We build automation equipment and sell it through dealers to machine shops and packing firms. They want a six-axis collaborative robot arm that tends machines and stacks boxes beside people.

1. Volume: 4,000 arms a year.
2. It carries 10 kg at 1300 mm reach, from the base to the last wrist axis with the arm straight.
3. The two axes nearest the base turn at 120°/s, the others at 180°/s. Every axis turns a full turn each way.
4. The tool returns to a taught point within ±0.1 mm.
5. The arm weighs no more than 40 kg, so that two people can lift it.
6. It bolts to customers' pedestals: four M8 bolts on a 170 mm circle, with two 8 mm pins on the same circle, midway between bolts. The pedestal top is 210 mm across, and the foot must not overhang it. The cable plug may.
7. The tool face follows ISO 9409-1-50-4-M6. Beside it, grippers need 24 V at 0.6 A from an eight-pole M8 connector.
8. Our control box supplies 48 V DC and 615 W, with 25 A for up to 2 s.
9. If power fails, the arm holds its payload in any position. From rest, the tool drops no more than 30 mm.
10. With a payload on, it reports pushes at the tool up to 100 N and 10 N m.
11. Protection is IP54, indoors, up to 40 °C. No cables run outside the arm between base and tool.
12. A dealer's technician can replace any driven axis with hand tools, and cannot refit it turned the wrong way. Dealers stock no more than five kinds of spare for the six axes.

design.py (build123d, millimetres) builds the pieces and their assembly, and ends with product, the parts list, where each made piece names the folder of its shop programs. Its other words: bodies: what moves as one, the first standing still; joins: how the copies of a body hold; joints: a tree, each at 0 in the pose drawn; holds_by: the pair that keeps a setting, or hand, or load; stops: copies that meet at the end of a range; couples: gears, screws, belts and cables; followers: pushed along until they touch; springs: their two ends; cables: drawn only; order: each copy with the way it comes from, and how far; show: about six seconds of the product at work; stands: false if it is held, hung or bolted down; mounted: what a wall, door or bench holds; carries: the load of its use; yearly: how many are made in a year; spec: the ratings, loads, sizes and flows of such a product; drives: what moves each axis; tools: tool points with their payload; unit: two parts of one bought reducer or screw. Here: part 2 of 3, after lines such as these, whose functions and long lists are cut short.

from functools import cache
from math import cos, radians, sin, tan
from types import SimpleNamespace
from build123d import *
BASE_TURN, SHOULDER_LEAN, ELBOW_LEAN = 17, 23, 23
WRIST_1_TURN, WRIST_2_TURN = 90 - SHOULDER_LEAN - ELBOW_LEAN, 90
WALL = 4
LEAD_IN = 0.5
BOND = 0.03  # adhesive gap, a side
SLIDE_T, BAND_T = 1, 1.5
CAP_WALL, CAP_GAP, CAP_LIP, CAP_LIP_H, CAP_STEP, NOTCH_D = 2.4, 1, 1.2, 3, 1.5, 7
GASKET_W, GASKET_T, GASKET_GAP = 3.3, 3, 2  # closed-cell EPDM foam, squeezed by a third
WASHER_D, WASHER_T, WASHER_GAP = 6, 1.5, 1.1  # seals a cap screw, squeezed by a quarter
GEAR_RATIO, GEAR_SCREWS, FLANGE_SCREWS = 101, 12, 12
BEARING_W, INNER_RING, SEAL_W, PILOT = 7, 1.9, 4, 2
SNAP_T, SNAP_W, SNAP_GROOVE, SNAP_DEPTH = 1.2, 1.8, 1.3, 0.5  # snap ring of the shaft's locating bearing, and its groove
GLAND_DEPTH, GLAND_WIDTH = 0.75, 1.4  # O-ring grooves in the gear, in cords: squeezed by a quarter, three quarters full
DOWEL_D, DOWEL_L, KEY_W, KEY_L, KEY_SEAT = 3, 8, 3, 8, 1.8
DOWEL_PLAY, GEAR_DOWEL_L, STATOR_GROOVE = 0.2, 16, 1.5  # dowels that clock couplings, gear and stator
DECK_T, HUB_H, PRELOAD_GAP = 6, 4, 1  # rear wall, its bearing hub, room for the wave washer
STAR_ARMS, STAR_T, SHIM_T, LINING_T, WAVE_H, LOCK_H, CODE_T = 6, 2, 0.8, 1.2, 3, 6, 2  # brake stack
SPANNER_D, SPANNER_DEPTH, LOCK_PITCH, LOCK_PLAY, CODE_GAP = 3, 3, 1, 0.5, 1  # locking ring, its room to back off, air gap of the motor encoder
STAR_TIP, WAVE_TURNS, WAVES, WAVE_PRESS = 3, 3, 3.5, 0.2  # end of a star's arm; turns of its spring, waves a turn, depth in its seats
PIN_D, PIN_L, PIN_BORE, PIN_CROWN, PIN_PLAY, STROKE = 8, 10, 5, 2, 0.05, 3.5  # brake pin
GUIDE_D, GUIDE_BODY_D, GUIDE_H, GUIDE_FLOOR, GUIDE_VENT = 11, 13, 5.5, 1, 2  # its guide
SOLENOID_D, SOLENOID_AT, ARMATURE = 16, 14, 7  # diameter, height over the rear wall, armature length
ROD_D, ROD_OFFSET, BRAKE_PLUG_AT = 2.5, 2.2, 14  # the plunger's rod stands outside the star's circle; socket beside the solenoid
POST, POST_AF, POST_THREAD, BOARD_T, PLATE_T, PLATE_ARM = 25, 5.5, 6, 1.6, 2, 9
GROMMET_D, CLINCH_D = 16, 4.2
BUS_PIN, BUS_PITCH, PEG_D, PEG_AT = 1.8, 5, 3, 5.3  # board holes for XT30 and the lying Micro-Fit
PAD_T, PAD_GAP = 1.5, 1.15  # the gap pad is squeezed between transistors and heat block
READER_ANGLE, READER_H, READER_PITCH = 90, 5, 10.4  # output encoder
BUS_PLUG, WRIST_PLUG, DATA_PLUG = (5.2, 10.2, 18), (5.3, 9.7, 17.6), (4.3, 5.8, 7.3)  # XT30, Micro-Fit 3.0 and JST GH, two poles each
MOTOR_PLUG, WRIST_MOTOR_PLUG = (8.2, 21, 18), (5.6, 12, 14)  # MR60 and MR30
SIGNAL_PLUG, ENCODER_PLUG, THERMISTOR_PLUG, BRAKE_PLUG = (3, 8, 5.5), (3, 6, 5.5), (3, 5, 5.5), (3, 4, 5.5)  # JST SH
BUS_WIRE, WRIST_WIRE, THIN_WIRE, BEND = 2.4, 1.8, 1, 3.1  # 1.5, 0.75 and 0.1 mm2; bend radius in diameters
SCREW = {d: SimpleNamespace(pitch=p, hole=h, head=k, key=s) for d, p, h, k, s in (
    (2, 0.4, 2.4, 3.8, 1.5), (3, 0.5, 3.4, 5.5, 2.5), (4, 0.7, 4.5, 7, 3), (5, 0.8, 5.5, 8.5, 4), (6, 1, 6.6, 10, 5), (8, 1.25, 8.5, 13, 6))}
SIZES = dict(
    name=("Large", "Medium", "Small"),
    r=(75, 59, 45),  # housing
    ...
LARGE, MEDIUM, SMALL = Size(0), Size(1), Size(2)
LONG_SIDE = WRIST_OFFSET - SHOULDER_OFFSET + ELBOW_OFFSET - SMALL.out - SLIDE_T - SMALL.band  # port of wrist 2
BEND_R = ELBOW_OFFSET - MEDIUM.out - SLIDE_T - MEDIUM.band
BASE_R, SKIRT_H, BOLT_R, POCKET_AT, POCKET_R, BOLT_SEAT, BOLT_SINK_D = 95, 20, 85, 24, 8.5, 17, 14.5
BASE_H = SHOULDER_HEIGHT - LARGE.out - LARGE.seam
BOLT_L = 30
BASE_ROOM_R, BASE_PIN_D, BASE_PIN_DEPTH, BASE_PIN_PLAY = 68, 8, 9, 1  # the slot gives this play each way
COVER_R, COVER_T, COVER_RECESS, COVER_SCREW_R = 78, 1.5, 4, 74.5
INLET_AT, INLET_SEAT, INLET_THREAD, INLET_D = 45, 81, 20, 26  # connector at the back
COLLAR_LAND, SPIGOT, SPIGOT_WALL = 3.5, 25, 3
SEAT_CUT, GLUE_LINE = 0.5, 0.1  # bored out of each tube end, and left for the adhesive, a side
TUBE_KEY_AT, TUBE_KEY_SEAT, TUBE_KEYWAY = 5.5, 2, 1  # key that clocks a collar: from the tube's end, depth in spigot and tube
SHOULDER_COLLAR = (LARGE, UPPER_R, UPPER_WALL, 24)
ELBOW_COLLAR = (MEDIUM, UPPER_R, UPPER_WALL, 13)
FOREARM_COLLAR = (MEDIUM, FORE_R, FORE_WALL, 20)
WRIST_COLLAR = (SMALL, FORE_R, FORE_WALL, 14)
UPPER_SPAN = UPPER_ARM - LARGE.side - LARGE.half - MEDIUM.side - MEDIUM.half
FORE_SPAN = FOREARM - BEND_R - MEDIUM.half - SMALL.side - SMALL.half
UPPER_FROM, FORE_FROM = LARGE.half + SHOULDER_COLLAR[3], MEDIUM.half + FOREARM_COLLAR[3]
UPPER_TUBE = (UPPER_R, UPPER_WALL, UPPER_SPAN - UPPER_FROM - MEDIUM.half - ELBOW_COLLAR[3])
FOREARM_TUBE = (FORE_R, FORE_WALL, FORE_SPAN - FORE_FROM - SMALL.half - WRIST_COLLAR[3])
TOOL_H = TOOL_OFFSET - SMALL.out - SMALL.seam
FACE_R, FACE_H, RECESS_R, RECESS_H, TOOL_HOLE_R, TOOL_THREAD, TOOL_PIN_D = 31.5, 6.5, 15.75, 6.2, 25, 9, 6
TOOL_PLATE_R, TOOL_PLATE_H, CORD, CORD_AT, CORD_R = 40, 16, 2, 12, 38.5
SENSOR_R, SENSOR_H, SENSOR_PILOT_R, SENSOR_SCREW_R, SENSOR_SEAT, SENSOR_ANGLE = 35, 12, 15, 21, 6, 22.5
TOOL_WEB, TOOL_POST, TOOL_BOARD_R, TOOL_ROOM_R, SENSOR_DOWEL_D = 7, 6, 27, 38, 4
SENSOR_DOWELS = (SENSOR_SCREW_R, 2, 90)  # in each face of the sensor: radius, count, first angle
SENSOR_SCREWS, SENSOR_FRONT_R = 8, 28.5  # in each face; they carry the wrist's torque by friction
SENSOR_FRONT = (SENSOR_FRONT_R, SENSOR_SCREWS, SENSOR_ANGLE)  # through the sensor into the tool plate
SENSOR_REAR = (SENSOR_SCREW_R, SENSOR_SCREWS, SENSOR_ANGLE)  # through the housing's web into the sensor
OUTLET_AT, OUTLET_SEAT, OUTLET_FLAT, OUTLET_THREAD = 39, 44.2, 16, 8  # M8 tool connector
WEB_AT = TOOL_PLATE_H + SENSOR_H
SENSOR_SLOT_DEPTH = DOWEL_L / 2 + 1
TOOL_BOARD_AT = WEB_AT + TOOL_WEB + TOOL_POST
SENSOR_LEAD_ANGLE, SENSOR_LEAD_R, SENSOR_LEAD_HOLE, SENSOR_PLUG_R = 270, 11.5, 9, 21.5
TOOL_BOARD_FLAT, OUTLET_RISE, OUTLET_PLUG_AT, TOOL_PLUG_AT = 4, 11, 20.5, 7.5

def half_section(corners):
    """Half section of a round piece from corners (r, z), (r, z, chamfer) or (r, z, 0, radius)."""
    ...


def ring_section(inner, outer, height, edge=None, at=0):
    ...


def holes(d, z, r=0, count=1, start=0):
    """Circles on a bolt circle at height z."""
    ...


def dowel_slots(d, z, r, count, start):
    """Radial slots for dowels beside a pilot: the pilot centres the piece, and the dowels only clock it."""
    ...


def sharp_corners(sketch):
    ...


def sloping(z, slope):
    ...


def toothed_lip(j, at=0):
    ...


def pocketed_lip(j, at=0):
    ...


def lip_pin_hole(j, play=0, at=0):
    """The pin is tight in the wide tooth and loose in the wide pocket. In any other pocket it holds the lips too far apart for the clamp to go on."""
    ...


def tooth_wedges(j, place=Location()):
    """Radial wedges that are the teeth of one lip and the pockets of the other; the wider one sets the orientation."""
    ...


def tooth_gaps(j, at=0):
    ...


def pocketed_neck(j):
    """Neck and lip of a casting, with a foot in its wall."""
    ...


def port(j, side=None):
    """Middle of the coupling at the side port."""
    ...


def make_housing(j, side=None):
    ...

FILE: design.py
@cache
def make_wire_plate(j):
    """Carries the solenoid, the cap's nuts and the grommet where the wires leave the shaft."""
    post, nut = Vector(j.post_r, 0), Vector(j.cap_screw_r, 0).rotate(Axis.Z, j.post_turn)
    with BuildPart() as plate:
        with BuildSketch() as outline:
            Circle(GROMMET_D / 2 + 3.5)
            with PolarLocations(j.solenoid_r / 2, 1, j.pin_angle):
                SlotCenterToCenter(j.solenoid_r, PLATE_ARM)
            with PolarLocations(j.post_r / 2, j.cap_screws, j.post_start):
                SlotCenterToCenter(j.post_r, PLATE_ARM)
            with PolarLocations(0, j.cap_screws, j.post_start):
                SlotCenterPoint((post + nut) / 2, nut, PLATE_ARM)
            fillet(sharp_corners(outline), 1.5)
            Circle(GROMMET_D / 2, mode=Mode.SUBTRACT)
        extrude(amount=PLATE_T)
        extrude(holes(CLINCH_D, 0, j.cap_screw_r, j.cap_screws, j.screw_start), PLATE_T, mode=Mode.SUBTRACT)
        extrude(holes(SCREW[3].hole, 0, j.post_r, j.cap_screws, j.post_start), PLATE_T, mode=Mode.SUBTRACT)
        extrude(holes(SCREW[3].hole, 0, j.solenoid_r, 1, j.pin_angle), PLATE_T, mode=Mode.SUBTRACT)
    return plate.part


@cache
def make_connector(size):
    """Keyed board socket with its latched plug."""
    deep, wide, high = size
    with BuildPart() as connector:
        with BuildSketch() as outline:
            Rectangle(deep, wide)
            chamfer(outline.vertices().group_by(Axis.X)[0], deep / 5)
        extrude(amount=0.65 * high)
        with BuildSketch(Plane.XY.offset(0.65 * high)):
            Rectangle(deep - 0.8, wide - 1.2)
        extrude(amount=0.35 * high)
    return connector.part


# Base, tubes and elbow bend


def base_section():
    j, top, seat, step = LARGE, BASE_H - LARGE.half, BASE_ROOM_R + GASKET_W + 0.3, COVER_RECESS + GASKET_GAP
    return half_section([(COVER_R + 0.5, 0, LEAD_IN), (BASE_R, 0, LEAD_IN), (BASE_R, SKIRT_H, 0, 10), (j.r, top), *pocketed_lip(j, BASE_H),
                         (j.port_r, top - 5), (BASE_ROOM_R - 4, top - 12, 0, 5), (BASE_ROOM_R, step), (seat, step), (seat, COVER_RECESS), (COVER_R + 0.5, COVER_RECESS)])


def make_base():
    corner = BOLT_R * cos(radians(45)) - POCKET_R
    with BuildPart() as base:
        revolve(base_section(), Axis.Z)
        add(tooth_wedges(LARGE, Pos(0, 0, BASE_H)), mode=Mode.SUBTRACT)
        add(lip_pin_hole(LARGE, DOWEL_PLAY, BASE_H), mode=Mode.SUBTRACT)
        with BuildSketch(Plane.XY.offset(POCKET_AT)):
            with GridLocations(2 * corner + BASE_R, 2 * corner + BASE_R, 2, 2):
                RectangleRounded(BASE_R, BASE_R, POCKET_R)
        extrude(amount=BASE_H, mode=Mode.SUBTRACT)
        extrude(holes(SCREW[8].hole, 0, BOLT_R, 4, 45), POCKET_AT, mode=Mode.SUBTRACT)
        extrude(holes(BOLT_SINK_D, BOLT_SEAT, BOLT_R, 4, 45), POCKET_AT - BOLT_SEAT, mode=Mode.SUBTRACT)
        extrude(holes(3, COVER_RECESS, COVER_SCREW_R, 4, 22.5), 9, mode=Mode.SUBTRACT)
        with BuildSketch():
            with Locations((BOLT_R, 0)):
                Circle(BASE_PIN_D / 2)
            with Locations((-BOLT_R, 0)):
                SlotCenterToCenter(2 * BASE_PIN_PLAY, BASE_PIN_D)
        extrude(amount=BASE_PIN_DEPTH, mode=Mode.SUBTRACT)
        chamfer(base.edges(Select.LAST).group_by(Axis.Z)[0], 0.3)
        back = Plane((0, INLET_SEAT, INLET_AT), z_dir=(0, 1, 0))
        with BuildSketch(back):
            Circle(INLET_D / 2 + 1)
        extrude(amount=20, mode=Mode.SUBTRACT)
        with BuildSketch(back):
            Circle(INLET_THREAD / 2)
        extrude(amount=-20, mode=Mode.SUBTRACT)
    return base.part


def make_base_cover():
    with BuildPart() as cover:
        extrude(holes(2 * COVER_R, 0), COVER_T)
        extrude(holes(SCREW[3].hole, 0, COVER_SCREW_R, 4, 22.5), COVER_T, mode=Mode.SUBTRACT)
    return cover.part


def make_base_gasket():
    with BuildPart() as gasket:
        revolve(ring_section(BASE_ROOM_R, BASE_ROOM_R + GASKET_W, GASKET_T), Axis.Z)
    return gasket.part


def collar_section(j, r, wall, flare):
    seat, spigot = j.half + flare, r - wall + SEAT_CUT - GLUE_LINE  # bonded into the tube
    inner, end = r - wall - SPIGOT_WALL, j.half + flare + SPIGOT
    return half_section([*toothed_lip(j), (j.neck_r, j.half, 0, j.neck_fillet), (j.r, j.half, 0.3), (j.r, j.half + COLLAR_LAND, 0, 2), (r, seat - 3, 0, 5), (r, seat), (spigot, seat),
                         (spigot, end, 1), (inner, end, LEAD_IN), (inner, j.half + 6 + abs(inner - j.port_r) / 2), (j.port_r, j.half + WALL)])


def key_place(j, r, wall, flare):
    """Floor of a collar's keyseat: over the wide tooth, or at the wrist opposite to it."""
    return Rot(0, 0, 180 if j is SMALL else 0) * Pos(r - wall + SEAT_CUT - GLUE_LINE - TUBE_KEY_SEAT, 0, j.half + flare + TUBE_KEY_AT)


def make_collar(j, r, wall, flare):
    with BuildPart() as collar:
        revolve(collar_section(j, r, wall, flare), Axis.Z)
        add(tooth_gaps(j), mode=Mode.SUBTRACT)
        add(lip_pin_hole(j), mode=Mode.SUBTRACT)
        with BuildSketch(key_place(j, r, wall, flare) * Plane.YZ.location):
            SlotOverall(KEY_L, KEY_W, rotation=90)
        extrude(amount=KEY_W, mode=Mode.SUBTRACT)
    return collar.part


def tube_section(r, wall, length):
    bore, seat, depth = r - wall, r - wall + SEAT_CUT, SPIGOT + 1
    return half_section([(bore, depth + 2), (seat, depth), (seat, 0, LEAD_IN), (r, 0), (r, length), (seat, length, LEAD_IN), (seat, length - depth), (bore, length - depth - 2)])


def make_tube(r, wall, length):
    """The two keyways lie in line, and set the axes at the tube's ends parallel."""
    with BuildPart() as tube:
        revolve(tube_section(r, wall, length), Axis.Z)
        with Locations(*[(r - wall + SEAT_CUT, 0, z) for z in (0, length)]):
            Box(2 * TUBE_KEYWAY, KEY_W, 4 * TUBE_KEY_AT, mode=Mode.SUBTRACT)
    return tube.part


BEND_END = Pos(BEND_R + MEDIUM.half, 0, -BEND_R - MEDIUM.half) * Rot(0, 90, 0)


def bend_body(r):
    with BuildPart() as body:
        revolve(holes(2 * r, -MEDIUM.half), Axis((BEND_R, 0, -MEDIUM.half), (0, -1, 0)), 90)
    return body.part


def bend_room():
    j = MEDIUM
    with BuildPart() as room:
        add(bend_body(j.r - WALL))
        split(bisect_by=Plane.XY.offset(-j.half - j.port_wall), keep=Keep.BOTTOM)
        split(bisect_by=Plane.YZ.offset(BEND_R - j.port_wall), keep=Keep.BOTTOM)
        with Locations(Location(), BEND_END):
            Cylinder(j.throat_r, 2 * (j.half + j.port_wall + 1))
    return room.part


def make_elbow_bend():
    j = MEDIUM
    with BuildPart() as bend:
        add(bend_body(j.r))
        add(bend_room(), mode=Mode.SUBTRACT)
        with Locations(Location(), BEND_END):
            add(pocketed_neck(j))
            add(lip_pin_hole(j, DOWEL_PLAY), mode=Mode.SUBTRACT)
    return bend.part


# Tool flange


def tool_housing_section():
    j, top, mouth = SMALL, TOOL_H - SMALL.half, TOOL_PLATE_R + 0.15
    return half_section([(mouth, FACE_H + 1, LEAD_IN), (j.r, FACE_H + 1, 2.5), (j.r, top, 0.3), *pocketed_lip(j, TOOL_H), (j.port_r, top - WALL), (TOOL_ROOM_R, top - WALL),
                         (TOOL_ROOM_R, WEB_AT + TOOL_WEB), (SENSOR_PILOT_R, WEB_AT + TOOL_WEB, LEAD_IN), (SENSOR_PILOT_R, WEB_AT, LEAD_IN), (mouth, WEB_AT)])


def make_tool_housing():
    with BuildPart() as housing:
        revolve(tool_housing_section(), Axis.Z)
        add(tooth_wedges(SMALL, Pos(0, 0, TOOL_H)), mode=Mode.SUBTRACT)
        add(lip_pin_hole(SMALL, DOWEL_PLAY, TOOL_H), mode=Mode.SUBTRACT)
        extrude(holes(SCREW[4].hole, WEB_AT, *SENSOR_REAR), TOOL_WEB, mode=Mode.SUBTRACT)
        extrude(holes(3, WEB_AT, SENSOR_SCREW_R, 4, 45), TOOL_WEB, mode=Mode.SUBTRACT)
        extrude(dowel_slots(SENSOR_DOWEL_D, WEB_AT, *SENSOR_DOWELS), SENSOR_SLOT_DEPTH, mode=Mode.SUBTRACT)
        flat = Plane((-OUTLET_SEAT, 0, OUTLET_AT), (0, 0, 1), (-1, 0, 0))
        with BuildSketch(flat):
            with Locations((2, 0)):
                Rectangle(OUTLET_FLAT, SMALL.r)
        extrude(amount=2, mode=Mode.SUBTRACT)
        with BuildSketch(flat):
            Circle(OUTLET_THREAD / 2)
        extrude(amount=-8, mode=Mode.SUBTRACT)
    return housing.part


def tool_plate_section():
    low, high = CORD_AT - 0.7 * CORD, CORD_AT + 0.7 * CORD
    return half_section([(0, RECESS_H), (RECESS_R, RECESS_H), (RECESS_R, 0, LEAD_IN), (FACE_R, 0, 1), (FACE_R, FACE_H), (TOOL_PLATE_R, FACE_H, 1),
                         (TOOL_PLATE_R, low), (CORD_R, low), (CORD_R, high), (TOOL_PLATE_R, high), (TOOL_PLATE_R, TOOL_PLATE_H, LEAD_IN),
                         (SENSOR_PILOT_R, TOOL_PLATE_H, LEAD_IN), (SENSOR_PILOT_R, TOOL_PLATE_H - PILOT - 0.5), (0, TOOL_PLATE_H - PILOT - 0.5)])


def make_tool_plate():
    with BuildPart() as plate:
        revolve(tool_plate_section(), Axis.Z)
        extrude(holes(6, 0, TOOL_HOLE_R, 4, 45), TOOL_THREAD + 2, mode=Mode.SUBTRACT)
        extrude(holes(TOOL_PIN_D, 0, TOOL_HOLE_R, 1, 180), RECESS_H + 1, mode=Mode.SUBTRACT)
        chamfer([e for e in plate.faces().sort_by(Axis.Z)[0].edges() if e.radius < 4], LEAD_IN)
        extrude(holes(4, TOOL_PLATE_H, *SENSOR_FRONT), -9, mode=Mode.SUBTRACT)
        extrude(dowel_slots(SENSOR_DOWEL_D, TOOL_PLATE_H, *SENSOR_DOWELS), -SENSOR_SLOT_DEPTH, mode=Mode.SUBTRACT)
    return plate.part


def make_tool_board():
    with BuildPart() as board:
        extrude(holes(2 * TOOL_BOARD_R, 0), BOARD_T)
        extrude(holes(3.2, 0, SENSOR_SCREW_R, 4, 45), BOARD_T, mode=Mode.SUBTRACT)
        extrude(holes(SENSOR_LEAD_HOLE, 0, SENSOR_LEAD_R, 1, SENSOR_LEAD_ANGLE), BOARD_T, mode=Mode.SUBTRACT)
        with Locations(TOOL_BUS_SOCKET.position - (PEG_AT, 0, 0)):
            Hole(PEG_D / 2, TOOL_H)
        split(bisect_by=Plane.YZ.offset(TOOL_BOARD_FLAT - TOOL_BOARD_R))  # the tool connector's leads rise past this flat
    return board.part


# Other bought parts


def make_force_sensor():
    pilot = SENSOR_PILOT_R - 0.02
    with BuildPart() as sensor:
        revolve(half_section([(0, -PILOT), (pilot, -PILOT, LEAD_IN), (pilot, 0), (SENSOR_R - 3, 0), (SENSOR_R - 3, 2), (SENSOR_R, 2, LEAD_IN), (SENSOR_R, SENSOR_H, LEAD_IN),
                              (pilot, SENSOR_H), (pilot, SENSOR_H + PILOT, LEAD_IN), (0, SENSOR_H + PILOT)]), Axis.Z)
        extrude(holes(SCREW[4].hole, 0, *SENSOR_FRONT), SENSOR_H, mode=Mode.SUBTRACT)
        extrude(holes(8, SENSOR_SEAT, *SENSOR_FRONT), SENSOR_H, mode=Mode.SUBTRACT)
        extrude(holes(4, SENSOR_H, *SENSOR_REAR), -8, mode=Mode.SUBTRACT)
        extrude(holes(SENSOR_DOWEL_D, 0, *SENSOR_DOWELS), DOWEL_L / 2, mode=Mode.SUBTRACT)
        extrude(holes(SENSOR_DOWEL_D, SENSOR_H, *SENSOR_DOWELS), -DOWEL_L / 2, mode=Mode.SUBTRACT)
    return sensor.part


def make_base_connector():
    with BuildPart() as connector:
        revolve(half_section([(0, -12), (INLET_THREAD / 2, -12, 1), (INLET_THREAD / 2, 0), (INLET_D / 2, 0), (INLET_D / 2, 12, 1), (11.5, 12), (11.5, 24, 1), (10, 24), (10, 14), (0, 14)]), Axis.Z)
        extrude(holes(2, 14, 5.5, 6), 8)
    return connector.part


def make_tool_connector():
    with BuildPart() as connector:
        revolve(half_section([(0, -7), (OUTLET_THREAD / 2, -7, LEAD_IN), (OUTLET_THREAD / 2, 0), (5, 0), (5, 1.5), (4, 1.5), (4, 3), (5.2, 3), (5.2, 11, 0, 1.5), (0, 11)]), Axis.Z)
    return connector.part


@cache
def make_o_ring(inner, cord):
    with BuildPart() as ring:
        Torus(inner + cord / 2, cord / 2)
    return ring.part


@cache
def make_snap_ring(j):
    root = j.journal_r - SNAP_DEPTH
    with BuildPart() as ring:
        revolve(ring_section(root, root + SNAP_W, SNAP_T), Axis.Z, 340)
    return ring.part


@cache
def make_code_ring(inner, outer, height):
    with BuildPart() as ring:
        revolve(ring_section(inner, outer, height, 0.3), Axis.Z)
    return ring.part


def ball_track(j, play=0):
    r, z = j.journal_r + INNER_RING - play, BEARING_W / 2
    return half_section([(r + 0.5, z - 1.5), (r + 0.5, z + 1.5), (r - 0.5, z + 0.5), (r - 0.5, z - 0.5)])


@cache
def make_bearing_inner(j):
    with BuildPart() as ring:
        revolve(ring_section(j.journal_r, j.journal_r + INNER_RING, BEARING_W, 0.3), Axis.Z)
        revolve(ball_track(j, 0.05), Axis.Z, mode=Mode.SUBTRACT)
    return ring.part


@cache
def make_bearing_outer(j):
    with BuildPart() as ring:  # outer ring, seals and balls are drawn as one
        revolve(ring_section(j.journal_r + INNER_RING + 0.2, j.bearing_r, BEARING_W, 0.3), Axis.Z)
        revolve(ball_track(j), Axis.Z)
    return ring.part


def make_output_code_ring(j):
    return make_code_ring(j.race_r - 0.5 + BOND, j.race_r + 2, 4)


def make_motor_code_ring(j):
    return make_code_ring(j.code_r, j.shim_r + 1, CODE_T)


@cache
def make_motor_reader():
    with BuildPart() as reader:
        Box(6, 9, LARGE.board_at - LARGE.shaft_end - CODE_GAP, align=(Align.CENTER, Align.CENTER, Align.MAX))
    return reader.part


@cache
def make_lip_seal(inner, outer):
    with BuildPart() as seal:
        revolve(half_section([(inner + 0.6, 0), (outer, 0), (outer, SEAL_W), (outer - 1, SEAL_W), (outer - 1, 1), (inner + 1.3, 1), (inner + 0.7, SEAL_W - 0.5), (inner - 0.15, SEAL_W - 1)]), Axis.Z)
    return seal.part


@cache
def make_wave_spring(inner, outer, gap, thickness, squeeze):
    """Four waves, higher by the squeeze than the gap that they sit in."""
    swing = (gap + squeeze - thickness) / 2
    inside, outside = (Edge.make_spline([(r * cos(radians(a)), r * sin(radians(a)), (gap - thickness) / 2 + swing * cos(radians(4 * a))) for a in range(0, 360, 15)], periodic=True)
                       for r in (inner, outer))
    with BuildPart() as spring:
        add(Solid.extrude(Face.make_surface_from_curves(inside, outside), (0, 0, thickness)))
    return spring.part


@cache
def make_brake_spring(j):
    """One strip, coiled crest on crest."""
    rise, steps = (WAVE_H + WAVE_PRESS) / WAVE_TURNS, round(8 * WAVES)
    swing = (rise - j.spring_t - 0.03) / 2
    stations = [(360 * (k + 0.5) / steps, (turn + 0.5) * rise - (j.spring_t + WAVE_PRESS) / 2) for turn in range(WAVE_TURNS) for k in range(steps)]
    inside, outside = (Edge.make_spline([(r * cos(radians(a)), r * sin(radians(a)), z - swing * cos(radians(WAVES * a))) for a, z in stations])
                       for r in (j.brake_r + 0.4, j.shim_r - 1))
    with BuildPart() as spring:
        add(Solid.extrude(Face.make_surface_from_curves(inside, outside), (0, 0, j.spring_t)))
    return spring.part


def make_bearing_washer(j):
    return make_wave_spring(j.bearing_r - 2.8, j.bearing_r - 0.4, PRELOAD_GAP, 0.3, 0.2)  # drawn lower than it stands when free


@cache
def make_grommet():
    r = GROMMET_D / 2
    with BuildPart() as grommet:
        revolve(half_section([(r - 1.5, -1, LEAD_IN), (r + 1, -1), (r + 1, 0), (r, 0), (r, PLATE_T), (r + 1, PLATE_T), (r + 1, PLATE_T + 1), (r - 1.5, PLATE_T + 1, LEAD_IN)]), Axis.Z)
    return grommet.part


@cache
def make_standoff(length):
    with BuildPart() as standoff:
        with BuildSketch():
            RegularPolygon(POST_AF / 2, 6, major_radius=False, rotation=30)
        extrude(amount=length)
        extrude(holes(3, 0), -POST_THREAD)
        extrude(holes(3, length), -min(7, length - 2), mode=Mode.SUBTRACT)
    return standoff.part


@cache
def make_sealing_washer():
    with BuildPart() as washer:
        revolve(ring_section(1.45, WASHER_D / 2, WASHER_T), Axis.Z)  # grips its screw
    return washer.part


@cache
def make_clinch_nut():
    with BuildPart() as nut:
        revolve(half_section([(1.5, -0.9), (CLINCH_D / 2, -0.9), (CLINCH_D / 2, 0), (3.15, 0), (3.15, 1.5), (1.5, 1.5)]), Axis.Z)
    return nut.part


@cache
def make_screw(d, length, button=False):
    """ISO 4762 socket cap screw, or ISO 7380 button head."""
    high = 0.55 * d if button else d
    head = [(0.95 * d, 0), (0.95 * d, 0.12 * d), (0.72 * d, 0.38 * d), (0.42 * d, high)] if button else [(SCREW[d].head / 2, 0), (SCREW[d].head / 2, high, d / 10)]
    with BuildPart() as screw:
        revolve(half_section([(0, -length), (d / 2, -length, 0.12 * d), (d / 2, 0), *head, (0, high)]), Axis.Z)
        with BuildSketch(Plane.XY.offset(high)):
            RegularPolygon((SCREW[d].key - 0.5 * button) / 2, 6, major_radius=False)
        extrude(amount=-0.55 * high, mode=Mode.SUBTRACT)
    return screw.part


@cache
def make_set_screw():
    with BuildPart() as screw:
        revolve(half_section([(0, -5), (1.5, -5, 0.36), (1.5, 0), (0, 0)]), Axis.Z)
        with BuildSketch():
            RegularPolygon(0.75, 6, major_radius=False)
        extrude(amount=-1.6, mode=Mode.SUBTRACT)
    return screw.part


@cache
def make_dowel(d, length=DOWEL_L):
    with BuildPart() as dowel:
        revolve(half_section([(0, 0), (d / 2, 0, 0.3), (d / 2, length, 0.3), (0, length)]), Axis.Z)
    return dowel.part


@cache
def make_spring_pin(d, length):
    with BuildPart() as pin:
        revolve(half_section([(0.3 * d, 0), (d / 2, 0, d / 10), (d / 2, length, d / 10), (0.3 * d, length)]), Axis.Z, 345)
    return pin.part


@cache
def make_key():
    with BuildPart() as key:
        with BuildSketch(Plane.YZ):
            SlotOverall(KEY_L, KEY_W, rotation=90)
        extrude(amount=KEY_W)
    return key.part


# The chain of couplings and joints, from the base out
FOOT = Pos(0, 0, BOLT_L - BOLT_SEAT)  # top of the user's pedestal
BASE_SEAM = FOOT * Pos(0, 0, BASE_H)
BASE_JOINT = BASE_SEAM * Rot(0, 0, 180 + BASE_TURN) * Pos(0, 0, LARGE.seam)

SHOULDER_SEAM = BASE_JOINT * port(LARGE)
SHOULDER_JOINT = SHOULDER_SEAM * Rot(0, 0, 180 - SHOULDER_LEAN) * Pos(0, 0, LARGE.seam)
UPPER_ROOT = SHOULDER_JOINT * port(LARGE)
UPPER_END = UPPER_ROOT * Pos(0, 0, UPPER_SPAN) * Rot(180, 0, 0)
ELBOW_JOINT = UPPER_END * port(MEDIUM).inverse()
ELBOW_SEAM = ELBOW_JOINT * Pos(0, 0, -MEDIUM.seam) * Rot(0, 0, 180 - ELBOW_LEAN)
FORE_ROOT = ELBOW_SEAM * BEND_END
FORE_END = FORE_ROOT * Pos(0, 0, FORE_SPAN) * Rot(0, 180, 0)
WRIST_1_JOINT = FORE_END * port(SMALL).inverse()
WRIST_1_SEAM = WRIST_1_JOINT * Pos(0, 0, -SMALL.seam) * Rot(0, 0, 180 + WRIST_1_TURN)
WRIST_2_JOINT = WRIST_1_SEAM * port(SMALL, LONG_SIDE).inverse()
WRIST_2_SEAM = WRIST_2_JOINT * Pos(0, 0, -SMALL.seam) * Rot(0, 0, WRIST_2_TURN)
WRIST_3_JOINT = WRIST_2_SEAM * port(SMALL).inverse()
TOOL_SEAM = WRIST_3_JOINT * Pos(0, 0, -SMALL.seam)
TOOL = TOOL_SEAM * Pos(0, 0, -TOOL_H)

LINKS = ("base", "turret", "upper arm", "forearm", "wrist 1 link", "wrist 2 link", "tool flange")
AXES = [SimpleNamespace(name=name, size=size, frame=frame, seam=seam, housing=housing, angle=angle, parent=LINKS[k], child=LINKS[k + 1],
                        case=LINKS[k + 1 if k < 2 else k], output=LINKS[k if k < 2 else k + 1])  # the first two joints stand on their outputs
        for k, (name, size, frame, seam, housing, angle) in enumerate((
            ("base", LARGE, BASE_JOINT, BASE_SEAM, "Large housing-1", BASE_TURN),
            ("shoulder", LARGE, SHOULDER_JOINT, SHOULDER_SEAM, "Large housing-2", -SHOULDER_LEAN),
            ("elbow", MEDIUM, ELBOW_JOINT, ELBOW_SEAM, "Medium housing-1", -ELBOW_LEAN),
            ("wrist 1", SMALL, WRIST_1_JOINT, WRIST_1_SEAM, "Small housing-1", WRIST_1_TURN),
            ("wrist 2", SMALL, WRIST_2_JOINT, WRIST_2_SEAM, "Long small housing-1", WRIST_2_TURN),
            ("wrist 3", SMALL, WRIST_3_JOINT, TOOL_SEAM, "Small housing-2", 0)))]
COUPLINGS = [SimpleNamespace(size=size, frame=frame, toothed=toothed, pocketed=pocketed, link=link) for size, frame, toothed, pocketed, link in (
    (LARGE, BASE_SEAM, "Large output flange-1", "Base-1", "base"),
    (LARGE, SHOULDER_SEAM, "Large output flange-2", "Large housing-1", "turret"),
    (LARGE, UPPER_ROOT, "Shoulder collar-1", "Large housing-2", "upper arm"),
    (MEDIUM, UPPER_END, "Elbow collar-1", "Medium housing-1", "upper arm"),
    (MEDIUM, ELBOW_SEAM, "Medium output flange-1", "Elbow bend-1", "forearm"),
    (MEDIUM, FORE_ROOT, "Forearm collar-1", "Elbow bend-1", "forearm"),
    (SMALL, FORE_END, "Wrist collar-1", "Small housing-1", "forearm"),
    (SMALL, WRIST_1_SEAM, "Small output flange-1", "Long small housing-1", "wrist 1 link"),
    (SMALL, WRIST_2_SEAM, "Small output flange-2", "Small housing-2", "wrist 2 link"),
    (SMALL, TOOL_SEAM, "Small output flange-3", "Tool housing-1", "tool flange"))]
FLIP = Rot(180, 0, 0)


def around(z, r=0, count=1, start=0, then=Location()):
    return [Rot(0, 0, start + 360 * k / count) * Pos(r, 0, z) * then for k in range(count)]


def lanes(j):
    """Planes in which the power pair and the data pair run: those from the shaft, then those to the port."""
    return (Pos(0, -1.5), Pos(0, 2.5) * Rot(0, 0, j.data_angle)), (Pos(0, 4), Pos(0, -5.5))


def bus_sockets(j, pair, plug=None):
    """Places of the sockets for the power pair (0) or the data pair (1)."""
    sides = zip(lanes(j), (j.shaft_plug_r, j.port_plug_r), j.bus_plugs)
    return [lane[pair] * Pos(r, 0, j.board_top) for lane, r, kind in sides if plug in (None, kind)]


# Sockets on top of the tool board. The tool connector has two leads, whose plugs pass its tapped hole.
TOOL_TOP = Pos(0, 0, TOOL_BOARD_AT + BOARD_T)
OUTLET_LANES = [Pos(7 - OUTLET_SEAT, 0.8 * side) * Rot(0, 0, 12 * side) for side in (1, -1)]
TOOL_BUS_SOCKET = TOOL_TOP * lanes(SMALL)[0][0] * Pos(TOOL_PLUG_AT + WRIST_PLUG[2], 0, WRIST_PLUG[0] / 2) * Rot(0, -90, 0)
TOOL_DATA_SOCKET = TOOL_TOP * Pos(0, 4.5)
TOOL_SIGNAL_SOCKETS = [TOOL_TOP * place for place in (*around(0, SENSOR_PLUG_R, 1, SENSOR_LEAD_ANGLE), *[lane * Pos(OUTLET_PLUG_AT) for lane in OUTLET_LANES])]


def by_size(j, kind, spots):
    """The wrists have a smaller piece of this kind."""
    return {kind: [] if j is SMALL else spots, f"Wrist {kind.lower()}": spots if j is SMALL else []}


@cache
def layout(j):
    """Where each kind of piece sits in a joint or a coupling, sorted by what carries it."""
    posts, cap_screws = (j.post_r, j.cap_screws, j.post_start), (j.cap_screw_r, j.cap_screws, j.screw_start)
    pin, solenoid, reader = (j.pin_r, 1, j.pin_angle), (j.solenoid_r, 1, j.pin_angle), (j.gear_screw_r, 1, READER_ANGLE)
    block, motor = (1, j.plug_angle), around(j.board_top, j.motor_plug_r, 1, j.plug_angle)
    return {
        "case": {
            "cap": around(0),
            "gasket": [sloping(j.out + j.rim + GASKET_GAP / 2 / cos(radians(j.slope)), j.slope).offset(-GASKET_T / 2).location],
            "slide ring": around(0),
            "outer ring": around(j.ring_at),
            "crossed rollers": around(j.race_at),
            "output seal": around(j.ring_at),
            "flexspline": around(j.wave_at),
            "gear O-ring": [Pos(0, 0, face - GLAND_DEPTH * j.cord / 2) for face in (j.brim_at, j.shield_at)],
            "gear screw": around(j.ring_at, j.gear_screw_r, GEAR_SCREWS, 180 / GEAR_SCREWS, FLIP),
            "Gear dowel": around(j.bulkhead + DOWEL_L / 2 - GEAR_DOWEL_L, j.gear_screw_r, 1, -READER_ANGLE),
            "cable sleeve": around(j.ring_at, *reader),
            "output reader": around(j.ring_at - READER_H, *reader),
            "Reader screw": [place for y in (1, -1) for place in around(j.ring_at - READER_H, *reader, Pos(0, y * READER_PITCH / 2) * FLIP)],
            "seal plate": around(j.shield_at),
            "shaft seal": around(j.bulkhead, then=FLIP),
            "stator": around(j.stack_at),
            "winding": around(j.stack_at),
            "Stator dowel": around(j.stack_at + j.stack / 2, j.stator_r - STATOR_GROOVE + DOWEL_PLAY, then=Rot(0, 90, 0)),
            "rear bearing outer": around(j.rear_at),
            "bearing washer": around(j.rear_at + BEARING_W),
            "Pin guide": around(j.deck, *pin),
            "Return spring": around(j.rear_at + GUIDE_FLOOR, *pin),
            "Board standoff": around(j.deck, *posts),
            "heat block": around(j.deck, 0, *block),
            **by_size(j, "Block screw", [place for y in (1, -1) for place in around(j.deck + j.block_step, j.block_screw_r, *block, Pos(0, y * j.block_pitch / 2))]),
            **by_size(j, "Gap pad", around(j.deck + j.block_h, j.bridge_r, *block)),
            **by_size(j, "Bridge transistor", [place for k in range(6) for place in around(j.board_at, j.bridge_r, *block, Pos(0, (k - 2.5) * j.bridge_pitch))]),
            "drive board": around(j.board_at),
            "guide bush": around(j.board_at),
            "Motor reader": around(j.board_at, j.shim_r - 1, 1, READER_ANGLE),
            "Bus connector": bus_sockets(j, 0, BUS_PLUG),
            "Wrist bus connector": bus_sockets(j, 0, WRIST_PLUG),
            "Data connector": bus_sockets(j, 1),
            "Motor connector": motor if j.motor_plug is MOTOR_PLUG else [],
            "Wrist motor connector": motor if j.motor_plug is WRIST_MOTOR_PLUG else [],
            "Thermistor connector": around(j.board_top, j.signal_plug_r, 1, j.plug_angle - j.thermistor_turn),
            "Encoder connector": around(j.board_top, j.signal_plug_r, 1, READER_ANGLE),
            "Brake connector": around(j.board_top, *solenoid, Rot(0, 0, 125) * Pos(BRAKE_PLUG_AT)),
            "plate standoff": around(j.board_top, *posts),
            "wire plate": around(j.plate_at),
            "Plate screw": around(j.plate_top, *posts),
            "Grommet": around(j.plate_at),
            "solenoid": around(j.deck + SOLENOID_AT, *solenoid),
            "Solenoid screw": around(j.plate_top, *solenoid),
            "Cap nut": around(j.plate_at, *cap_screws, FLIP),
            "Cap screw seal": around(j.plate_top + CAP_WALL + (WASHER_GAP - WASHER_T) / 2, *cap_screws),
            "Cap screw": around(j.plate_top + CAP_WALL + WASHER_GAP, *cap_screws)},
        "output": {
            "output flange": around(0),
            "flange screw": around(j.half, j.flange_screw_r, FLANGE_SCREWS, then=FLIP),
            "Flange dowel": around(j.seam + j.gear_at + 1 - DOWEL_L / 2, j.flange_screw_r, 1, 180 / FLANGE_SCREWS),
            "wire guide": around(j.tips),
            "wire bush": around(j.tips),
            "output ring": around(j.seam + j.gear_at),
            "output code ring": around(j.seam + j.gear_at + 1),
            "front bearing outer": around(j.seam + j.front_at)},
        "rotor": {
            "motor shaft": around(0),
            "Shaft key": around(j.wave_at + j.wave_w / 2, j.wave_r - KEY_SEAT),
            "wave generator": around(j.wave_at),
            "front bearing inner": around(j.front_at),
            "snap ring": around(j.front_at - SNAP_T),
            "rear bearing inner": around(j.rear_at),
            "rotor": around(j.stack_at),
            "brake spacer": around(j.brake_at) + around(j.star_at + STAR_T + LINING_T),
            "friction ring": around(j.brake_at + SHIM_T) + around(j.star_at + STAR_T),
            "brake spring": around(j.lock_at - WAVE_H),
            "locking ring": around(j.lock_at),
            "Set screw": around(j.lock_at + LOCK_H / 2, j.brake_r + 5, 1, 180, Rot(0, 90, 0)),
            "motor code ring": around(j.code_at)},
        "star": {
            "brake star": around(j.star_at, start=j.pin_angle)},
        "pin": {
            "Brake pin": around(j.deck + GUIDE_H - PIN_L, *pin)},
        "plunger": {
            "plunger": around(j.deck + SOLENOID_AT, *solenoid)},
        "coupling": {
            "lip pin": around(-j.lip_pin[1] / 2, j.lip_pin_r),
            "clamp half": around(0, count=2),
            "clamp screw": around(0, j.clamp_screw_r, 2, then=Pos(0, j.clamp_screw[1] / 2) * Rot(-90, 0, 0)),
            "band": around(0)}}


CARRIER = {kind: carrier for carrier, kinds in layout(LARGE).items() for kind in kinds}


def units(kind, size):
    """The joints or couplings that share a piece. A kind with a capital letter is the same in all sizes."""
    return [unit for unit in (COUPLINGS if CARRIER[kind] == "coupling" else AXES) if kind[0].isupper() or unit.size is size]


def places(kind, size=None):
    carrier = CARRIER[kind]
    return [(unit.seam if carrier == "output" else unit.frame) * place for unit in units(kind, size) for place in layout(unit.size)[carrier][kind]]


def copies(unit, *kinds):
    """Names of the copies of these kinds in one joint or coupling."""
    names = []
    for kind in kinds:
        owners = [other for other in units(kind, unit.size) for _ in layout(other.size)[CARRIER[kind]][kind]]
        piece = kind if kind[0].isupper() else f"{unit.size.name} {kind}"
        names += [f"{piece}-{k}" for k, owner in enumerate(owners, 1) if owner is unit]
    return names


def point(frame, x=0, y=0, z=0):
    return [round(v, 4) for v in (frame * Pos(x, y, z)).position]


def way(frame, x=0, y=0, z=1):
    return [round(v, 7) for v in (frame * Pos(x, y, z)).position - frame.position]


# Wiring. A spot is a body and a place whose Z runs along the wires; they lie side by side along its X.
THIN_CABLE = ((1.4, "grey plastic", 0),)


def spot(body, frame, r, z, heading):
    """A spot in the frame's XZ plane; heading 0 is up, 90 outward."""
    return body, frame * Pos(r, 0, z) * Rot(0, heading, 0) * Rot(0, 0, 90)


def pair(d, colour):
    return (d, f"{colour} plastic", -0.55 * d), (d, "black plastic", 0.55 * d)


def arch(body, frame, start, end, z, bend=None):
    """Rises at r = start and comes down at r = end: a half circle, or two bends with a level stretch between them."""
    side = 1 if end > start else -1
    r = bend or abs(end - start) / 2
    up = [spot(body, frame, start + side * r * (1 - cos(radians(a))), z + r * sin(radians(a)), side * a) for a in (0, 45, 90)]
    down = [spot(body, frame, end - side * r * (1 + cos(radians(a))), z + r * sin(radians(a)), side * a) for a in (90, 135, 180)]
    return up + (down if bend else down[1:])


def backward(spots):
    return [(body, place * FLIP) for body, place in reversed(spots)]


def wires(spots, cores):
    return [{"d": d, "finish": finish, "through": [[body, point(place, x), way(place)] for body, place in spots]} for d, finish, x in cores]


def bus_end(j, side, k):
    """Top of the plug and bend radius of the power pair (k = 0) or the data pair (1), on the shaft's side (0) or the port's (1)."""
    plug = DATA_PLUG if k else j.bus_plugs[side]
    return j.board_top + plug[2], BEND * (BUS_WIRE if plug is BUS_PLUG else WRIST_WIRE)


def through_shaft(a, k):
    """From the output flange, twisting up the wire guide, through the grommet to the board."""
    j, lane = a.size, lanes(a.size)[0][k]
    top, bend = bus_end(j, 0, k)
    over = arch(a.case, a.frame * lane, 0, j.shaft_plug_r, max(top, j.plate_top + 1), bend)
    down = [spot(a.case, a.frame * lane, j.shaft_plug_r, top, 180)] if top < j.plate_top + 1 else []
    return [spot(a.output, a.frame * lane, 0, -SLIDE_T, 0), *over, *down]


def through_port(a, k):
    """From the board, down past its edge and out through the side port."""
    j, frame = a.size, a.frame * lanes(a.size)[1][k]
    top, bend = bus_end(j, 1, k)
    return [*arch(a.case, frame, j.port_plug_r, j.rise_r, top), spot(a.case, frame, j.rise_r, j.out + bend, 180), spot(a.case, frame, j.rise_r + bend, j.out, 90)]


def joint_wires(a):
    j, body = a.size, a.case
    motor, reader, heat = (a.frame * Rot(0, 0, angle) for angle in (j.plug_angle, READER_ANGLE, j.plug_angle - j.thermistor_turn))
    brake, gap = a.frame * layout(j)["case"]["Brake connector"][0] * Pos(0, 0, BRAKE_PLUG[2]), BRAKE_PLUG_AT - SOLENOID_D / 2
    phases = [(j.lead_d, f"{colour} plastic", k * (j.lead_d + 0.1)) for k, colour in ((-1, "yellow"), (0, "green"), (1, "blue"))]

    def from_winding(low, high, r, plug):
        past_block = [spot(body, low, j.block_outer + 3.5, j.deck + j.notch_h - 2, 40)] if j.arched else []
        return [spot(body, low, j.lead_r, j.rear_at - 2, 0), spot(body, low, j.lead_r + 2.2, j.deck, 30), *past_block, spot(body, high, j.gear_screw_r, j.board_at, 0),
                *arch(body, high, j.gear_screw_r, r, j.board_top + plug[2])]

    return [*wires(from_winding(motor, motor, j.motor_plug_r, j.motor_plug), phases),
            *wires(from_winding(motor * Pos(0, -1.5 * j.lead_d - 1), heat, j.signal_plug_r, THERMISTOR_PLUG), THIN_CABLE),
            *wires([spot(body, reader, j.gear_screw_r, j.ring_at, 0), *arch(body, reader, j.gear_screw_r, j.signal_plug_r, j.board_top + ENCODER_PLUG[2])], THIN_CABLE),
            *wires([spot(body, brake, -gap, 4, 90), spot(body, brake, -4, 4, 90), spot(body, brake, 0, 0, 180)], pair(THIN_WIRE, "red"))]


def bus_runs(k):
    """The seven stretches of the power pair (0) or the data pair (1), from the base connector to the tool board."""
    base, shoulder, elbow, wrist_1, wrist_2, wrist_3 = AXES
    lane, tool = Pos(lanes(SMALL)[0][k].position), LINKS[-1]
    inlet, bend = FOOT * Rot(0, 0, 90) * lane, ELBOW_SEAM * Pos(BEND_R, 0, -MEDIUM.half) * lane.inverse()
    last = [spot(tool, TOOL * TOOL_DATA_SOCKET, 0, DATA_PLUG[2], 180)] if k else [
        spot(tool, TOOL * TOOL_TOP * lane, 0, WRIST_PLUG[0] / 2 + TOOL_PLUG_AT, 180), spot(tool, TOOL * TOOL_TOP * lane, TOOL_PLUG_AT, WRIST_PLUG[0] / 2, 90)]
    return ([spot("base", inlet, INLET_SEAT - 12, INLET_AT, -90), spot("base", inlet, 20, INLET_AT, -90), spot("base", inlet, 0, INLET_AT + 20, 0), *through_shaft(base, k)],
            [*through_port(base, k), *through_shaft(shoulder, k)],
            [*through_port(shoulder, k), *backward(through_port(elbow, k))],
            [*backward(through_shaft(elbow, k)), *[spot("forearm", bend, -BEND_R * cos(radians(a)), -BEND_R * sin(radians(a)), 180 - a) for a in (0, 45, 90)],
             *backward(through_port(wrist_1, k))],
            [*backward(through_shaft(wrist_1, k)), *backward(through_port(wrist_2, k))],
            [*backward(through_shaft(wrist_2, k)), *backward(through_port(wrist_3, k))],
            [*backward(through_shaft(wrist_3, k)), *last])


def tool_wires():
    tool, sensor, top = LINKS[-1], TOOL * Rot(0, 0, SENSOR_LEAD_ANGLE), TOOL_BOARD_AT + BOARD_T + SIGNAL_PLUG[2]
    outlet = [[spot(tool, TOOL * lane, 0, OUTLET_AT, 90), spot(tool, TOOL * lane, OUTLET_RISE - 5, OUTLET_AT, 90), spot(tool, TOOL * lane, OUTLET_RISE, OUTLET_AT + 5, 0),
               *arch(tool, TOOL * lane, OUTLET_RISE, OUTLET_PLUG_AT, top)] for lane in OUTLET_LANES]
    runs = [[spot(tool, sensor, SENSOR_LEAD_R, WEB_AT + PILOT, 0), *arch(tool, sensor, SENSOR_LEAD_R, SENSOR_PLUG_R, top)], *outlet]
    return [wire for run in runs for wire in wires(run, THIN_CABLE)]


def all_wires():
    return [*[wire for k, run in enumerate(bus_runs(0)) for wire in wires(run, pair(BUS_WIRE if k < 3 else WRIST_WIRE, "red"))],
            *[wire for run in bus_runs(1) for wire in wires(run, pair(THIN_WIRE, "white"))],
            *[wire for a in AXES for wire in joint_wires(a)], *tool_wires()]


# Bill of materials
GREY, BLUE, BRIGHT = "#69686a paint", "#a3c8e4 plastic", "aluminium"


def made(name, material, finish, **more):
    return {name: {"folder": name.lower().replace(" ", "_"), "material": material, "finish": finish, **more}}


def bought(name, what, finish, grams, **more):
    return {name: {"bought": what, "finish": finish, "grams": grams, **more}}


def threads(d, spots, depth, male=False, pitch=None):
    return [{"male": male, "d": d, "pitch": pitch or SCREW[d].pitch, "from": point(place), "to": point(place, z=depth)} for place in spots]


def standoff(name, length):
    return bought(name, f"hexagon standoff M3x{length}, male-female, nickel-plated brass", "nickel", round(0.2 * length, 1), material="brass C360",
                  threads=threads(3, around(0), -POST_THREAD, True) + threads(3, around(length), -min(7, length - 2)))


def gap_pad(name, j, grams):
    return bought(name, f"insulating thermal gap pad {j.pad_w} x {j.block_l} x {PAD_T}, 5 W/mK, self-adhesive", "grey plastic", grams, material="silicone")


def joint_pieces(j):
    n, column = j.name, SIZES["name"].index(j.name)
    gear = f"strain wave reducer size {j.gear}, high-torque series, {GEAR_RATIO}:1, hollow, with crossed roller bearing, " + "{} N m mean, {} peak and {} momentary".format(*j.gear_torque)
    motor = f"frameless servo motor {2 * j.stator_r:g} x {j.stack}, 48 V, {j.motor_torque} N m, {j.motor_constant} N m/A, {j.motor_ohms} ohm, 10k thermistor, AWG {j.lead_awg} leads, with plugs"
    solenoid = f"tubular push solenoid {SOLENOID_D} x {j.plate_at - j.deck - SOLENOID_AT:.0f}, 48 V, 0.6 W and 6 N held, {STROKE} mm stroke, 4 N at its start with a 0.1 s pulse of 0.42 A"
    reader = f"absolute encoder read head for a {2 * j.race_r + 4:g} mm ring, 3.3 V, SSI, with sleeved lead and plug"
    bearing = {"bought": f"ball bearing {j.bearing}-2RS, {2 * j.journal_r:g} x {2 * j.bearing_r:g} x {BEARING_W}", "finish": "steel", "grams": (14, 11, 9)[column]}
    reader_holes = [place for y in (1, -1) for place in around(0, j.gear_screw_r, 1, READER_ANGLE, Pos(0, y * READER_PITCH / 2))]
    return {
        **made(f"{n} housing", "aluminium A356", GREY),
        **made(f"{n} cap", "PP", BLUE),
        **made(f"{n} gasket", "foam", "black rubber"),
        **made(f"{n} band", "rubber NBR", "black rubber"),
        **made(f"{n} slide ring", "PTFE", "white plastic" if j is SMALL else "black plastic"),
        **made(f"{n} clamp half", "aluminium 7075-T6", BRIGHT),
        **made(f"{n} output flange", "aluminium 7075-T6", BRIGHT),
        **made(f"{n} wire guide", "aluminium 6061-T6", BRIGHT),
        **made(f"{n} seal plate", "aluminium 6061-T6", BRIGHT),
        **made(f"{n} motor shaft", "alloy steel 42CrMo4", "steel", threads=threads(2 * j.brake_r, around(j.thread_at), j.code_at - j.thread_at, True, LOCK_PITCH)),
        **made(f"{n} brake star", "steel C45", "blackened steel"),
        **made(f"{n} friction ring", "bakelite", "brown plastic"),  # a phenolic friction compound, 0.35 on steel
        **made(f"{n} brake spacer", "stainless steel 304", "stainless steel"),
        **made(f"{n} locking ring", "aluminium 7075-T6", BRIGHT, threads=threads(2 * j.brake_r, around(0), LOCK_H, False, LOCK_PITCH)),
        **made(f"{n} drive board", "FR4", "green plastic"),
        **made(f"{n} wire plate", "aluminium 5052-H32", BRIGHT),
        **bought(f"{n} outer ring", gear, "steel", (1300, 590, 280)[column], threads=threads(2, reader_holes, 5)),
        **bought(f"{n} output ring", gear, "steel", (1230, 580, 260)[column],
                 threads=threads(j.flange_screw[0], around(0, j.flange_screw_r, FLANGE_SCREWS), j.wave_at - 3 - j.gear_at)),
        **bought(f"{n} crossed rollers", gear, "chrome", (52, 30, 10)[column]),
        **bought(f"{n} flexspline", gear, "steel", (180, 90, 45)[column]),
        **bought(f"{n} wave generator", gear, "steel", (290, 135, 70)[column]),
        **bought(f"{n} output seal", f"rotary lip seal {2 * j.race_r - 1:g} x {2 * j.race_r + 5:g} x {SEAL_W}", "black rubber", (5, 4, 3)[column], material="rubber NBR"),  # from the gear's maker
        **bought(f"{n} shaft seal", f"rotary lip seal {2 * j.land_r:g} x {2 * j.seal_r:g} x {SEAL_W}", "black rubber", (4, 3, 2)[column], material="rubber NBR"),
        **bought(f"{n} stator", f"wound stator of {motor}", "dark grey steel", (760, 340, 110)[column]),
        **bought(f"{n} winding", f"wound stator of {motor}", "copper", (370, 160, 75)[column]),
        **bought(f"{n} rotor", f"magnet rotor of {motor}", "nickel", (380, 190, 50)[column]),
        **{f"{n} {end} bearing {ring}": bearing for end in ("front", "rear") for ring in ("inner", "outer")},
        **bought(f"{n} bearing washer", f"wave washer for a {2 * j.bearing_r:g} mm bearing, 40 N", "blackened steel", (0.8, 0.6, 0.5)[column], material="spring steel", flexible=True),
        **bought(f"{n} brake spring", f"crest-to-crest wave spring for a {2 * j.brake_r:g} mm shaft, {WAVE_TURNS} turns, {j.spring_free} mm free, {j.spring_force} N at {WAVE_H} mm",
                 "blackened steel", (7.8, 4.1, 1.7)[column], material="spring steel", flexible=True),
        **bought(f"{n} solenoid", solenoid, "zinc steel", (36, 33, 28)[column], threads=threads(3, around(j.plate_at - j.deck - SOLENOID_AT), -5.5)),
        **bought(f"{n} plunger", solenoid, "steel", 3.2),
        **bought(f"{n} output code ring", f"absolute magnetic code ring, bore {2 * j.race_r - 1:g}", "brown plastic", (22, 17, 12)[column]),
        **bought(f"{n} output reader", reader, "black plastic", 2),
        **bought(f"{n} motor code ring", f"axial magnetic code ring, bore {2 * j.code_r:g}", "brown plastic", (12, 8, 7)[column]),
        **bought(f"{n} wire bush", f"PVC end bush for a {2 * j.hub_r:g} mm tube, bore {2 * j.guide_r - 2:g}", "black plastic", (1, 0.7, 0.6)[column], material="PVC"),
        **bought(f"{n} guide bush", f"slit polymer clip bush {2 * j.guide_r:g} x {2 * j.guide_r + 2:g} for a {BOARD_T} mm wall", "white plastic", (0.4, 0.3, 0.2)[column],
                 material="acetal (POM)", flexible=True),
        **bought(f"{n} snap ring", f"circlip without lugs for a {2 * j.journal_r:g} mm shaft, {SNAP_W} x {SNAP_T}", "blackened steel", (1.8, 1.3, 1)[column],
                 material="spring steel", flexible=True),
        f"{n} gear O-ring": {"bought": f"ORING {2 * j.gland_r:g}x{j.cord}", "material": "rubber NBR"},
        **bought(f"{n} cable sleeve", reader, "black rubber", (0.35, 0.27, 0.24)[column], material="silicone"),
        **bought(f"{n} lip pin", "slotted dowel pin ISO 8752, {:g} x {}".format(*j.lip_pin), "blackened steel", (0.33, 0.18, 0.09)[column], material="spring steel"),
        **standoff(f"{n} plate standoff", j.upper_post),
        **{f"{n} {kind} screw": {"bought": "ISO4762 M{}x{}".format(*size)} for kind, size in (("gear", j.gear_screw), ("flange", j.flange_screw), ("clamp", j.clamp_screw))}}


def numbered(piece, count):
    return [f"{piece}-{k + 1}" for k in range(count)]


BOARD_SOCKETS = ("Bus connector", "Wrist bus connector", "Data connector", "Motor connector", "Wrist motor connector", "Thermistor connector", "Encoder connector", "Brake connector")
TOOL_SOCKETS = ["Tool bus connector-1", "Tool data connector-1", *numbered("Tool signal connector", 3)]
COLLARS = [c for c in COUPLINGS if "collar" in c.toothed]
TUBE_KEYS = [c.frame * key_place(*sizes) for c, sizes in zip(COLLARS, (SHOULDER_COLLAR, ELBOW_COLLAR, FOREARM_COLLAR, WRIST_COLLAR))]


def all_bodies():
    bodies = {link: [] for link in LINKS}
    for a in AXES:
        kinds = layout(a.size)
        bodies[a.case] += [a.housing, *copies(a, *kinds["case"])]
        bodies[a.output] += copies(a, *kinds["output"])
        bodies[f"{a.name} rotor"] = copies(a, *kinds["rotor"])
        bodies[f"{a.name} brake star"] = copies(a, *kinds["star"])
        bodies[f"{a.name} brake pin"] = copies(a, *kinds["pin"])
        bodies[f"{a.name} plunger"] = copies(a, *kinds["plunger"])
    for c in COUPLINGS:
        bodies[c.link] += copies(c, *layout(c.size)["coupling"])
    bodies["upper arm"] += ["Shoulder collar-1", "Upper tube-1", "Elbow collar-1", "Tube key-1", "Tube key-2"]
    bodies["forearm"] += ["Elbow bend-1", "Forearm collar-1", "Forearm tube-1", "Wrist collar-1", "Tube key-3", "Tube key-4"]
    bodies["tool flange"] += ["Tool housing-1", "Tool plate-1", "Tool O-ring-1", "Force sensor-1", "Tool board-1", "Tool connector-1",
                              *TOOL_SOCKETS, *numbered("Sensor screw", 2 * SENSOR_SCREWS), *numbered("Sensor dowel", 4),
                              *numbered("Tool standoff", 4), *numbered("Tool board screw", 4)]
    return bodies


def joint_joins(a):
    pairs = (("stator", None, "glue"), ("slide ring", None, "press"), ("output seal", "outer ring", "press"), ("shaft seal", "seal plate", "press"),
             ("front bearing inner", "motor shaft", "press"), ("rear bearing inner", "motor shaft", "press"),
             ("wave generator", "motor shaft", "press"), ("rotor", "motor shaft", "glue"), ("motor code ring", "motor shaft", "glue"),
             ("output code ring", "output ring", "glue"), ("wire guide", "output flange", "press"), ("Flange dowel", "output ring", "press"),
             ("wire bush", "output flange", "glue"), ("Gear dowel", "outer ring", "press"), ("Stator dowel", None, "press"),
             ("Pin guide", None, "press"), ("Cap nut", "wire plate", "press"), ("Grommet", "wire plate", "snap"),
             ("snap ring", "motor shaft", "snap"), ("guide bush", "drive board", "snap"), ("Gap pad", "heat block", "glue"), ("Wrist gap pad", "heat block", "glue"),
             ("front bearing outer", "output ring", "glue"),  # retaining compound keeps the gear's oil out of the seat
             *[(kind, "drive board", "solder") for kind in ("Motor reader", "Bridge transistor", "Wrist bridge transistor", *BOARD_SOCKETS)])
    return [[copy, copies(a, seat)[0] if seat else a.housing, how] for kind, seat, how in pairs for copy in copies(a, kind)]


# Order of assembly


def put(names, frame=None, travel=30, x=0, y=0, z=1):
    return {"put": names, "from": way(frame, x, y, z), "travel": travel} if frame else {"put": names}


def joint_steps(a):
    """A joint is built and run in on the bench. The flexspline goes over the wave generator with its toothed mouth first, and both then enter the output ring."""
    far = a.size.out + a.size.crown

    def names(kinds):
        return [name for kind in kinds for name in ([f"@{a.name} {kind[1:]}"] if kind[0] == "@" else copies(a, kind))]

    def rear(*kinds):
        return put(names(kinds), a.frame, far)

    def front(*kinds):
        return put(names(kinds), a.frame, far, z=-1)

    def group(name, first, *steps):
        return {"group": f"{a.name} {name}", "steps": [put(first), *steps]}

    spacers, linings, o_rings = (copies(a, kind) for kind in ("brake spacer", "friction ring", "gear O-ring"))
    cooling = [rear("heat block"), rear("Block screw", "Wrist block screw"), rear("Gap pad", "Wrist gap pad")]
    coupling = next(c for c in COUPLINGS if c.frame is a.seam)
    return [
        group("shaft", copies(a, "motor shaft"), put(copies(a, "Shaft key"), a.frame, x=1, z=0), front("wave generator"), rear("flexspline")),
        group("shield", copies(a, "seal plate"), rear("shaft seal")),
        group("gear", copies(a, "outer ring", "crossed rollers", "output ring"), front("output seal"), front("output code ring"), front("Flange dowel"), rear("Gear dowel"),
              put(o_rings[:1], a.frame, far), rear("@shaft"), put(o_rings[1:], a.frame, far), rear("@shield"),
              front("front bearing inner", "front bearing outer"), front("snap ring"), rear("rotor"), rear("rear bearing inner", "rear bearing outer")),
        group("flange", copies(a, "output flange"), rear("wire guide"), front("wire bush"), put(copies(coupling, "lip pin"), a.frame, z=-1)),
        group("board", copies(a, "drive board"), front("Motor reader", "Bridge transistor", "Wrist bridge transistor"), rear(*BOARD_SOCKETS), rear("guide bush")),
        group("plate", copies(a, "wire plate"), front("Cap nut"), rear("Grommet"), front("solenoid", "plunger"), rear("Solenoid screw")),
        group("joint", [a.housing], rear("Pin guide"), put(copies(a, "Stator dowel"), a.frame, 60, x=1, z=0),
              front("stator", "winding"), front("bearing washer"), front("@gear"), front("gear screw"), front("output reader", "cable sleeve"),
              front("Reader screw"), front("slide ring"), front("@flange"), front("flange screw"),
              *[put([name], a.frame, far) for name in (spacers[0], linings[0], *copies(a, "brake star"), linings[1], spacers[1])],
              rear("brake spring"), rear("locking ring"), put(copies(a, "Set screw"), a.frame, far, x=-1, z=0), rear("motor code ring"),
              rear("Return spring"), rear("Brake pin"), rear("Board standoff"), *cooling, rear("@board"), rear("plate standoff"), rear("@plate"), rear("Plate screw"))]


def coupling_steps(c, comes, side):
    """The next module is set on its teeth, clamped, and the band is drawn over the clamp."""
    halves, screws = copies(c, "clamp half"), copies(c, "clamp screw")
    return [put([comes], c.frame, 40, z=side), *[put([name], c.frame, c.size.r + 20, y=y, z=0) for pair in (halves, screws) for name, y in zip(pair, (1, -1))],
            {"put": copies(c, "band"), "in_place": "opened"}]


def all_steps():
    sensor_screws, dowels = numbered("Sensor screw", 2 * SENSOR_SCREWS), numbered("Sensor dowel", 4)
    modules = (("@base joint", 1), ("@shoulder joint", 1), ("@upper tube", 1), ("@elbow joint", -1), ("Elbow bend-1", -1),
               ("@forearm tube", 1), ("@wrist 1 joint", -1), ("@wrist 2 joint", -1), ("@wrist 3 joint", -1), ("@tool unit", -1))
    return [
        *[step for a in AXES for step in joint_steps(a)],
        *[{"group": f"collar {k}", "steps": [put([c.toothed]), put([f"Tube key-{k}"], key, x=1, z=0), put(copies(c, "lip pin"), c.frame, z=-1)]}
          for k, (c, key) in enumerate(zip(COLLARS, TUBE_KEYS), 1)],
        {"group": "upper tube", "steps": [put(["Upper tube-1"]), put(["@collar 1"], UPPER_ROOT, 60, z=-1), put(["@collar 2"], UPPER_END, 60, z=-1)]},
        {"group": "forearm tube", "steps": [put(["Forearm tube-1"]), put(["@collar 3"], FORE_ROOT, 60, z=-1), put(["@collar 4"], FORE_END, 60, z=-1)]},
        {"group": "sensor", "steps": [put(["Force sensor-1"]), put(dowels[:2], TOOL, z=-1), put(dowels[2:], TOOL)]},
        {"group": "tool face", "steps": [put(["Tool plate-1"]), put(["Tool O-ring-1"], TOOL), put(["@sensor"], TOOL), put(sensor_screws[:SENSOR_SCREWS], TOOL)]},
        {"group": "tool board", "steps": [put(["Tool board-1"]), put(TOOL_SOCKETS, TOOL)]},
        {"group": "tool unit", "steps": [put(["Tool housing-1"]), put(["@tool face"], TOOL, 60, z=-1), put(sensor_screws[SENSOR_SCREWS:], TOOL, 60), put(["Tool connector-1"], TOOL, x=-1, z=0),
                                         put(numbered("Tool standoff", 4), TOOL, 60), put(["@tool board"], TOOL, 60), put(numbered("Tool board screw", 4), TOOL, 60)]},
        put(["Base-1"]), put(["Base connector-1"], BASE_SEAM, 40, y=1, z=0), put(["Base gasket-1"], BASE_SEAM, z=-1),
        put(["Base cover-1"], BASE_SEAM, z=-1), put(numbered("Cover screw", 4), BASE_SEAM, z=-1), put(numbered("Base bolt", 4), BASE_SEAM, BASE_H),
        *[step for c, module in zip(COUPLINGS, modules) for step in coupling_steps(c, *module)],
        *[put(copies(a, kind), a.frame, 70) for a in AXES for kind in ("gasket", "cap", "Cap screw seal", "Cap screw")]]


if __name__ == "__main__":
    assembly = Compound(children=[
        FOOT * make_base(),  # Base-1
        *[FOOT * p * make_screw(8, BOLT_L) for p in around(BOLT_SEAT, BOLT_R, 4, 45)],  # Base bolt
        FOOT * Pos(0, 0, COVER_RECESS + (GASKET_GAP - GASKET_T) / 2) * make_base_gasket(),  # Base gasket-1
        FOOT * Pos(0, 0, COVER_RECESS - COVER_T) * make_base_cover(),  # Base cover-1
        *[FOOT * p * make_screw(3, 8, True) for p in around(COVER_RECESS - COVER_T, COVER_SCREW_R, 4, 22.5, FLIP)],  # Cover screw
        FOOT * Pos(0, INLET_SEAT, INLET_AT) * Rot(-90, 0, 0) * make_base_connector(),  # Base connector-1
        BASE_JOINT * make_housing(LARGE),  # Large housing-1
        SHOULDER_JOINT * make_housing(LARGE),  # Large housing-2
        UPPER_ROOT * make_collar(*SHOULDER_COLLAR),  # Shoulder collar-1
        UPPER_ROOT * Pos(0, 0, UPPER_FROM) * make_tube(*UPPER_TUBE),  # Upper tube-1
        UPPER_END * make_collar(*ELBOW_COLLAR),  # Elbow collar-1
        ELBOW_JOINT * make_housing(MEDIUM),  # Medium housing-1
        ELBOW_SEAM * make_elbow_bend(),  # Elbow bend-1
        FORE_ROOT * make_collar(*FOREARM_COLLAR),  # Forearm collar-1
        FORE_ROOT * Pos(0, 0, FORE_FROM) * make_tube(*FOREARM_TUBE),  # Forearm tube-1
        FORE_END * make_collar(*WRIST_COLLAR),  # Wrist collar-1
        *[p * make_key() for p in TUBE_KEYS],  # Tube key
        WRIST_1_JOINT * make_housing(SMALL),  # Small housing-1
        WRIST_2_JOINT * make_housing(SMALL, LONG_SIDE),  # Long small housing-1

        WRIST_3_JOINT * make_housing(SMALL),  # Small housing-2
        TOOL * make_tool_housing(),  # Tool housing-1
        TOOL * make_tool_plate(),  # Tool plate-1
        TOOL * Pos(0, 0, CORD_AT) * make_o_ring(CORD_R, CORD),  # Tool O-ring-1
        TOOL * Pos(0, 0, TOOL_PLATE_H) * make_force_sensor(),  # Force sensor-1
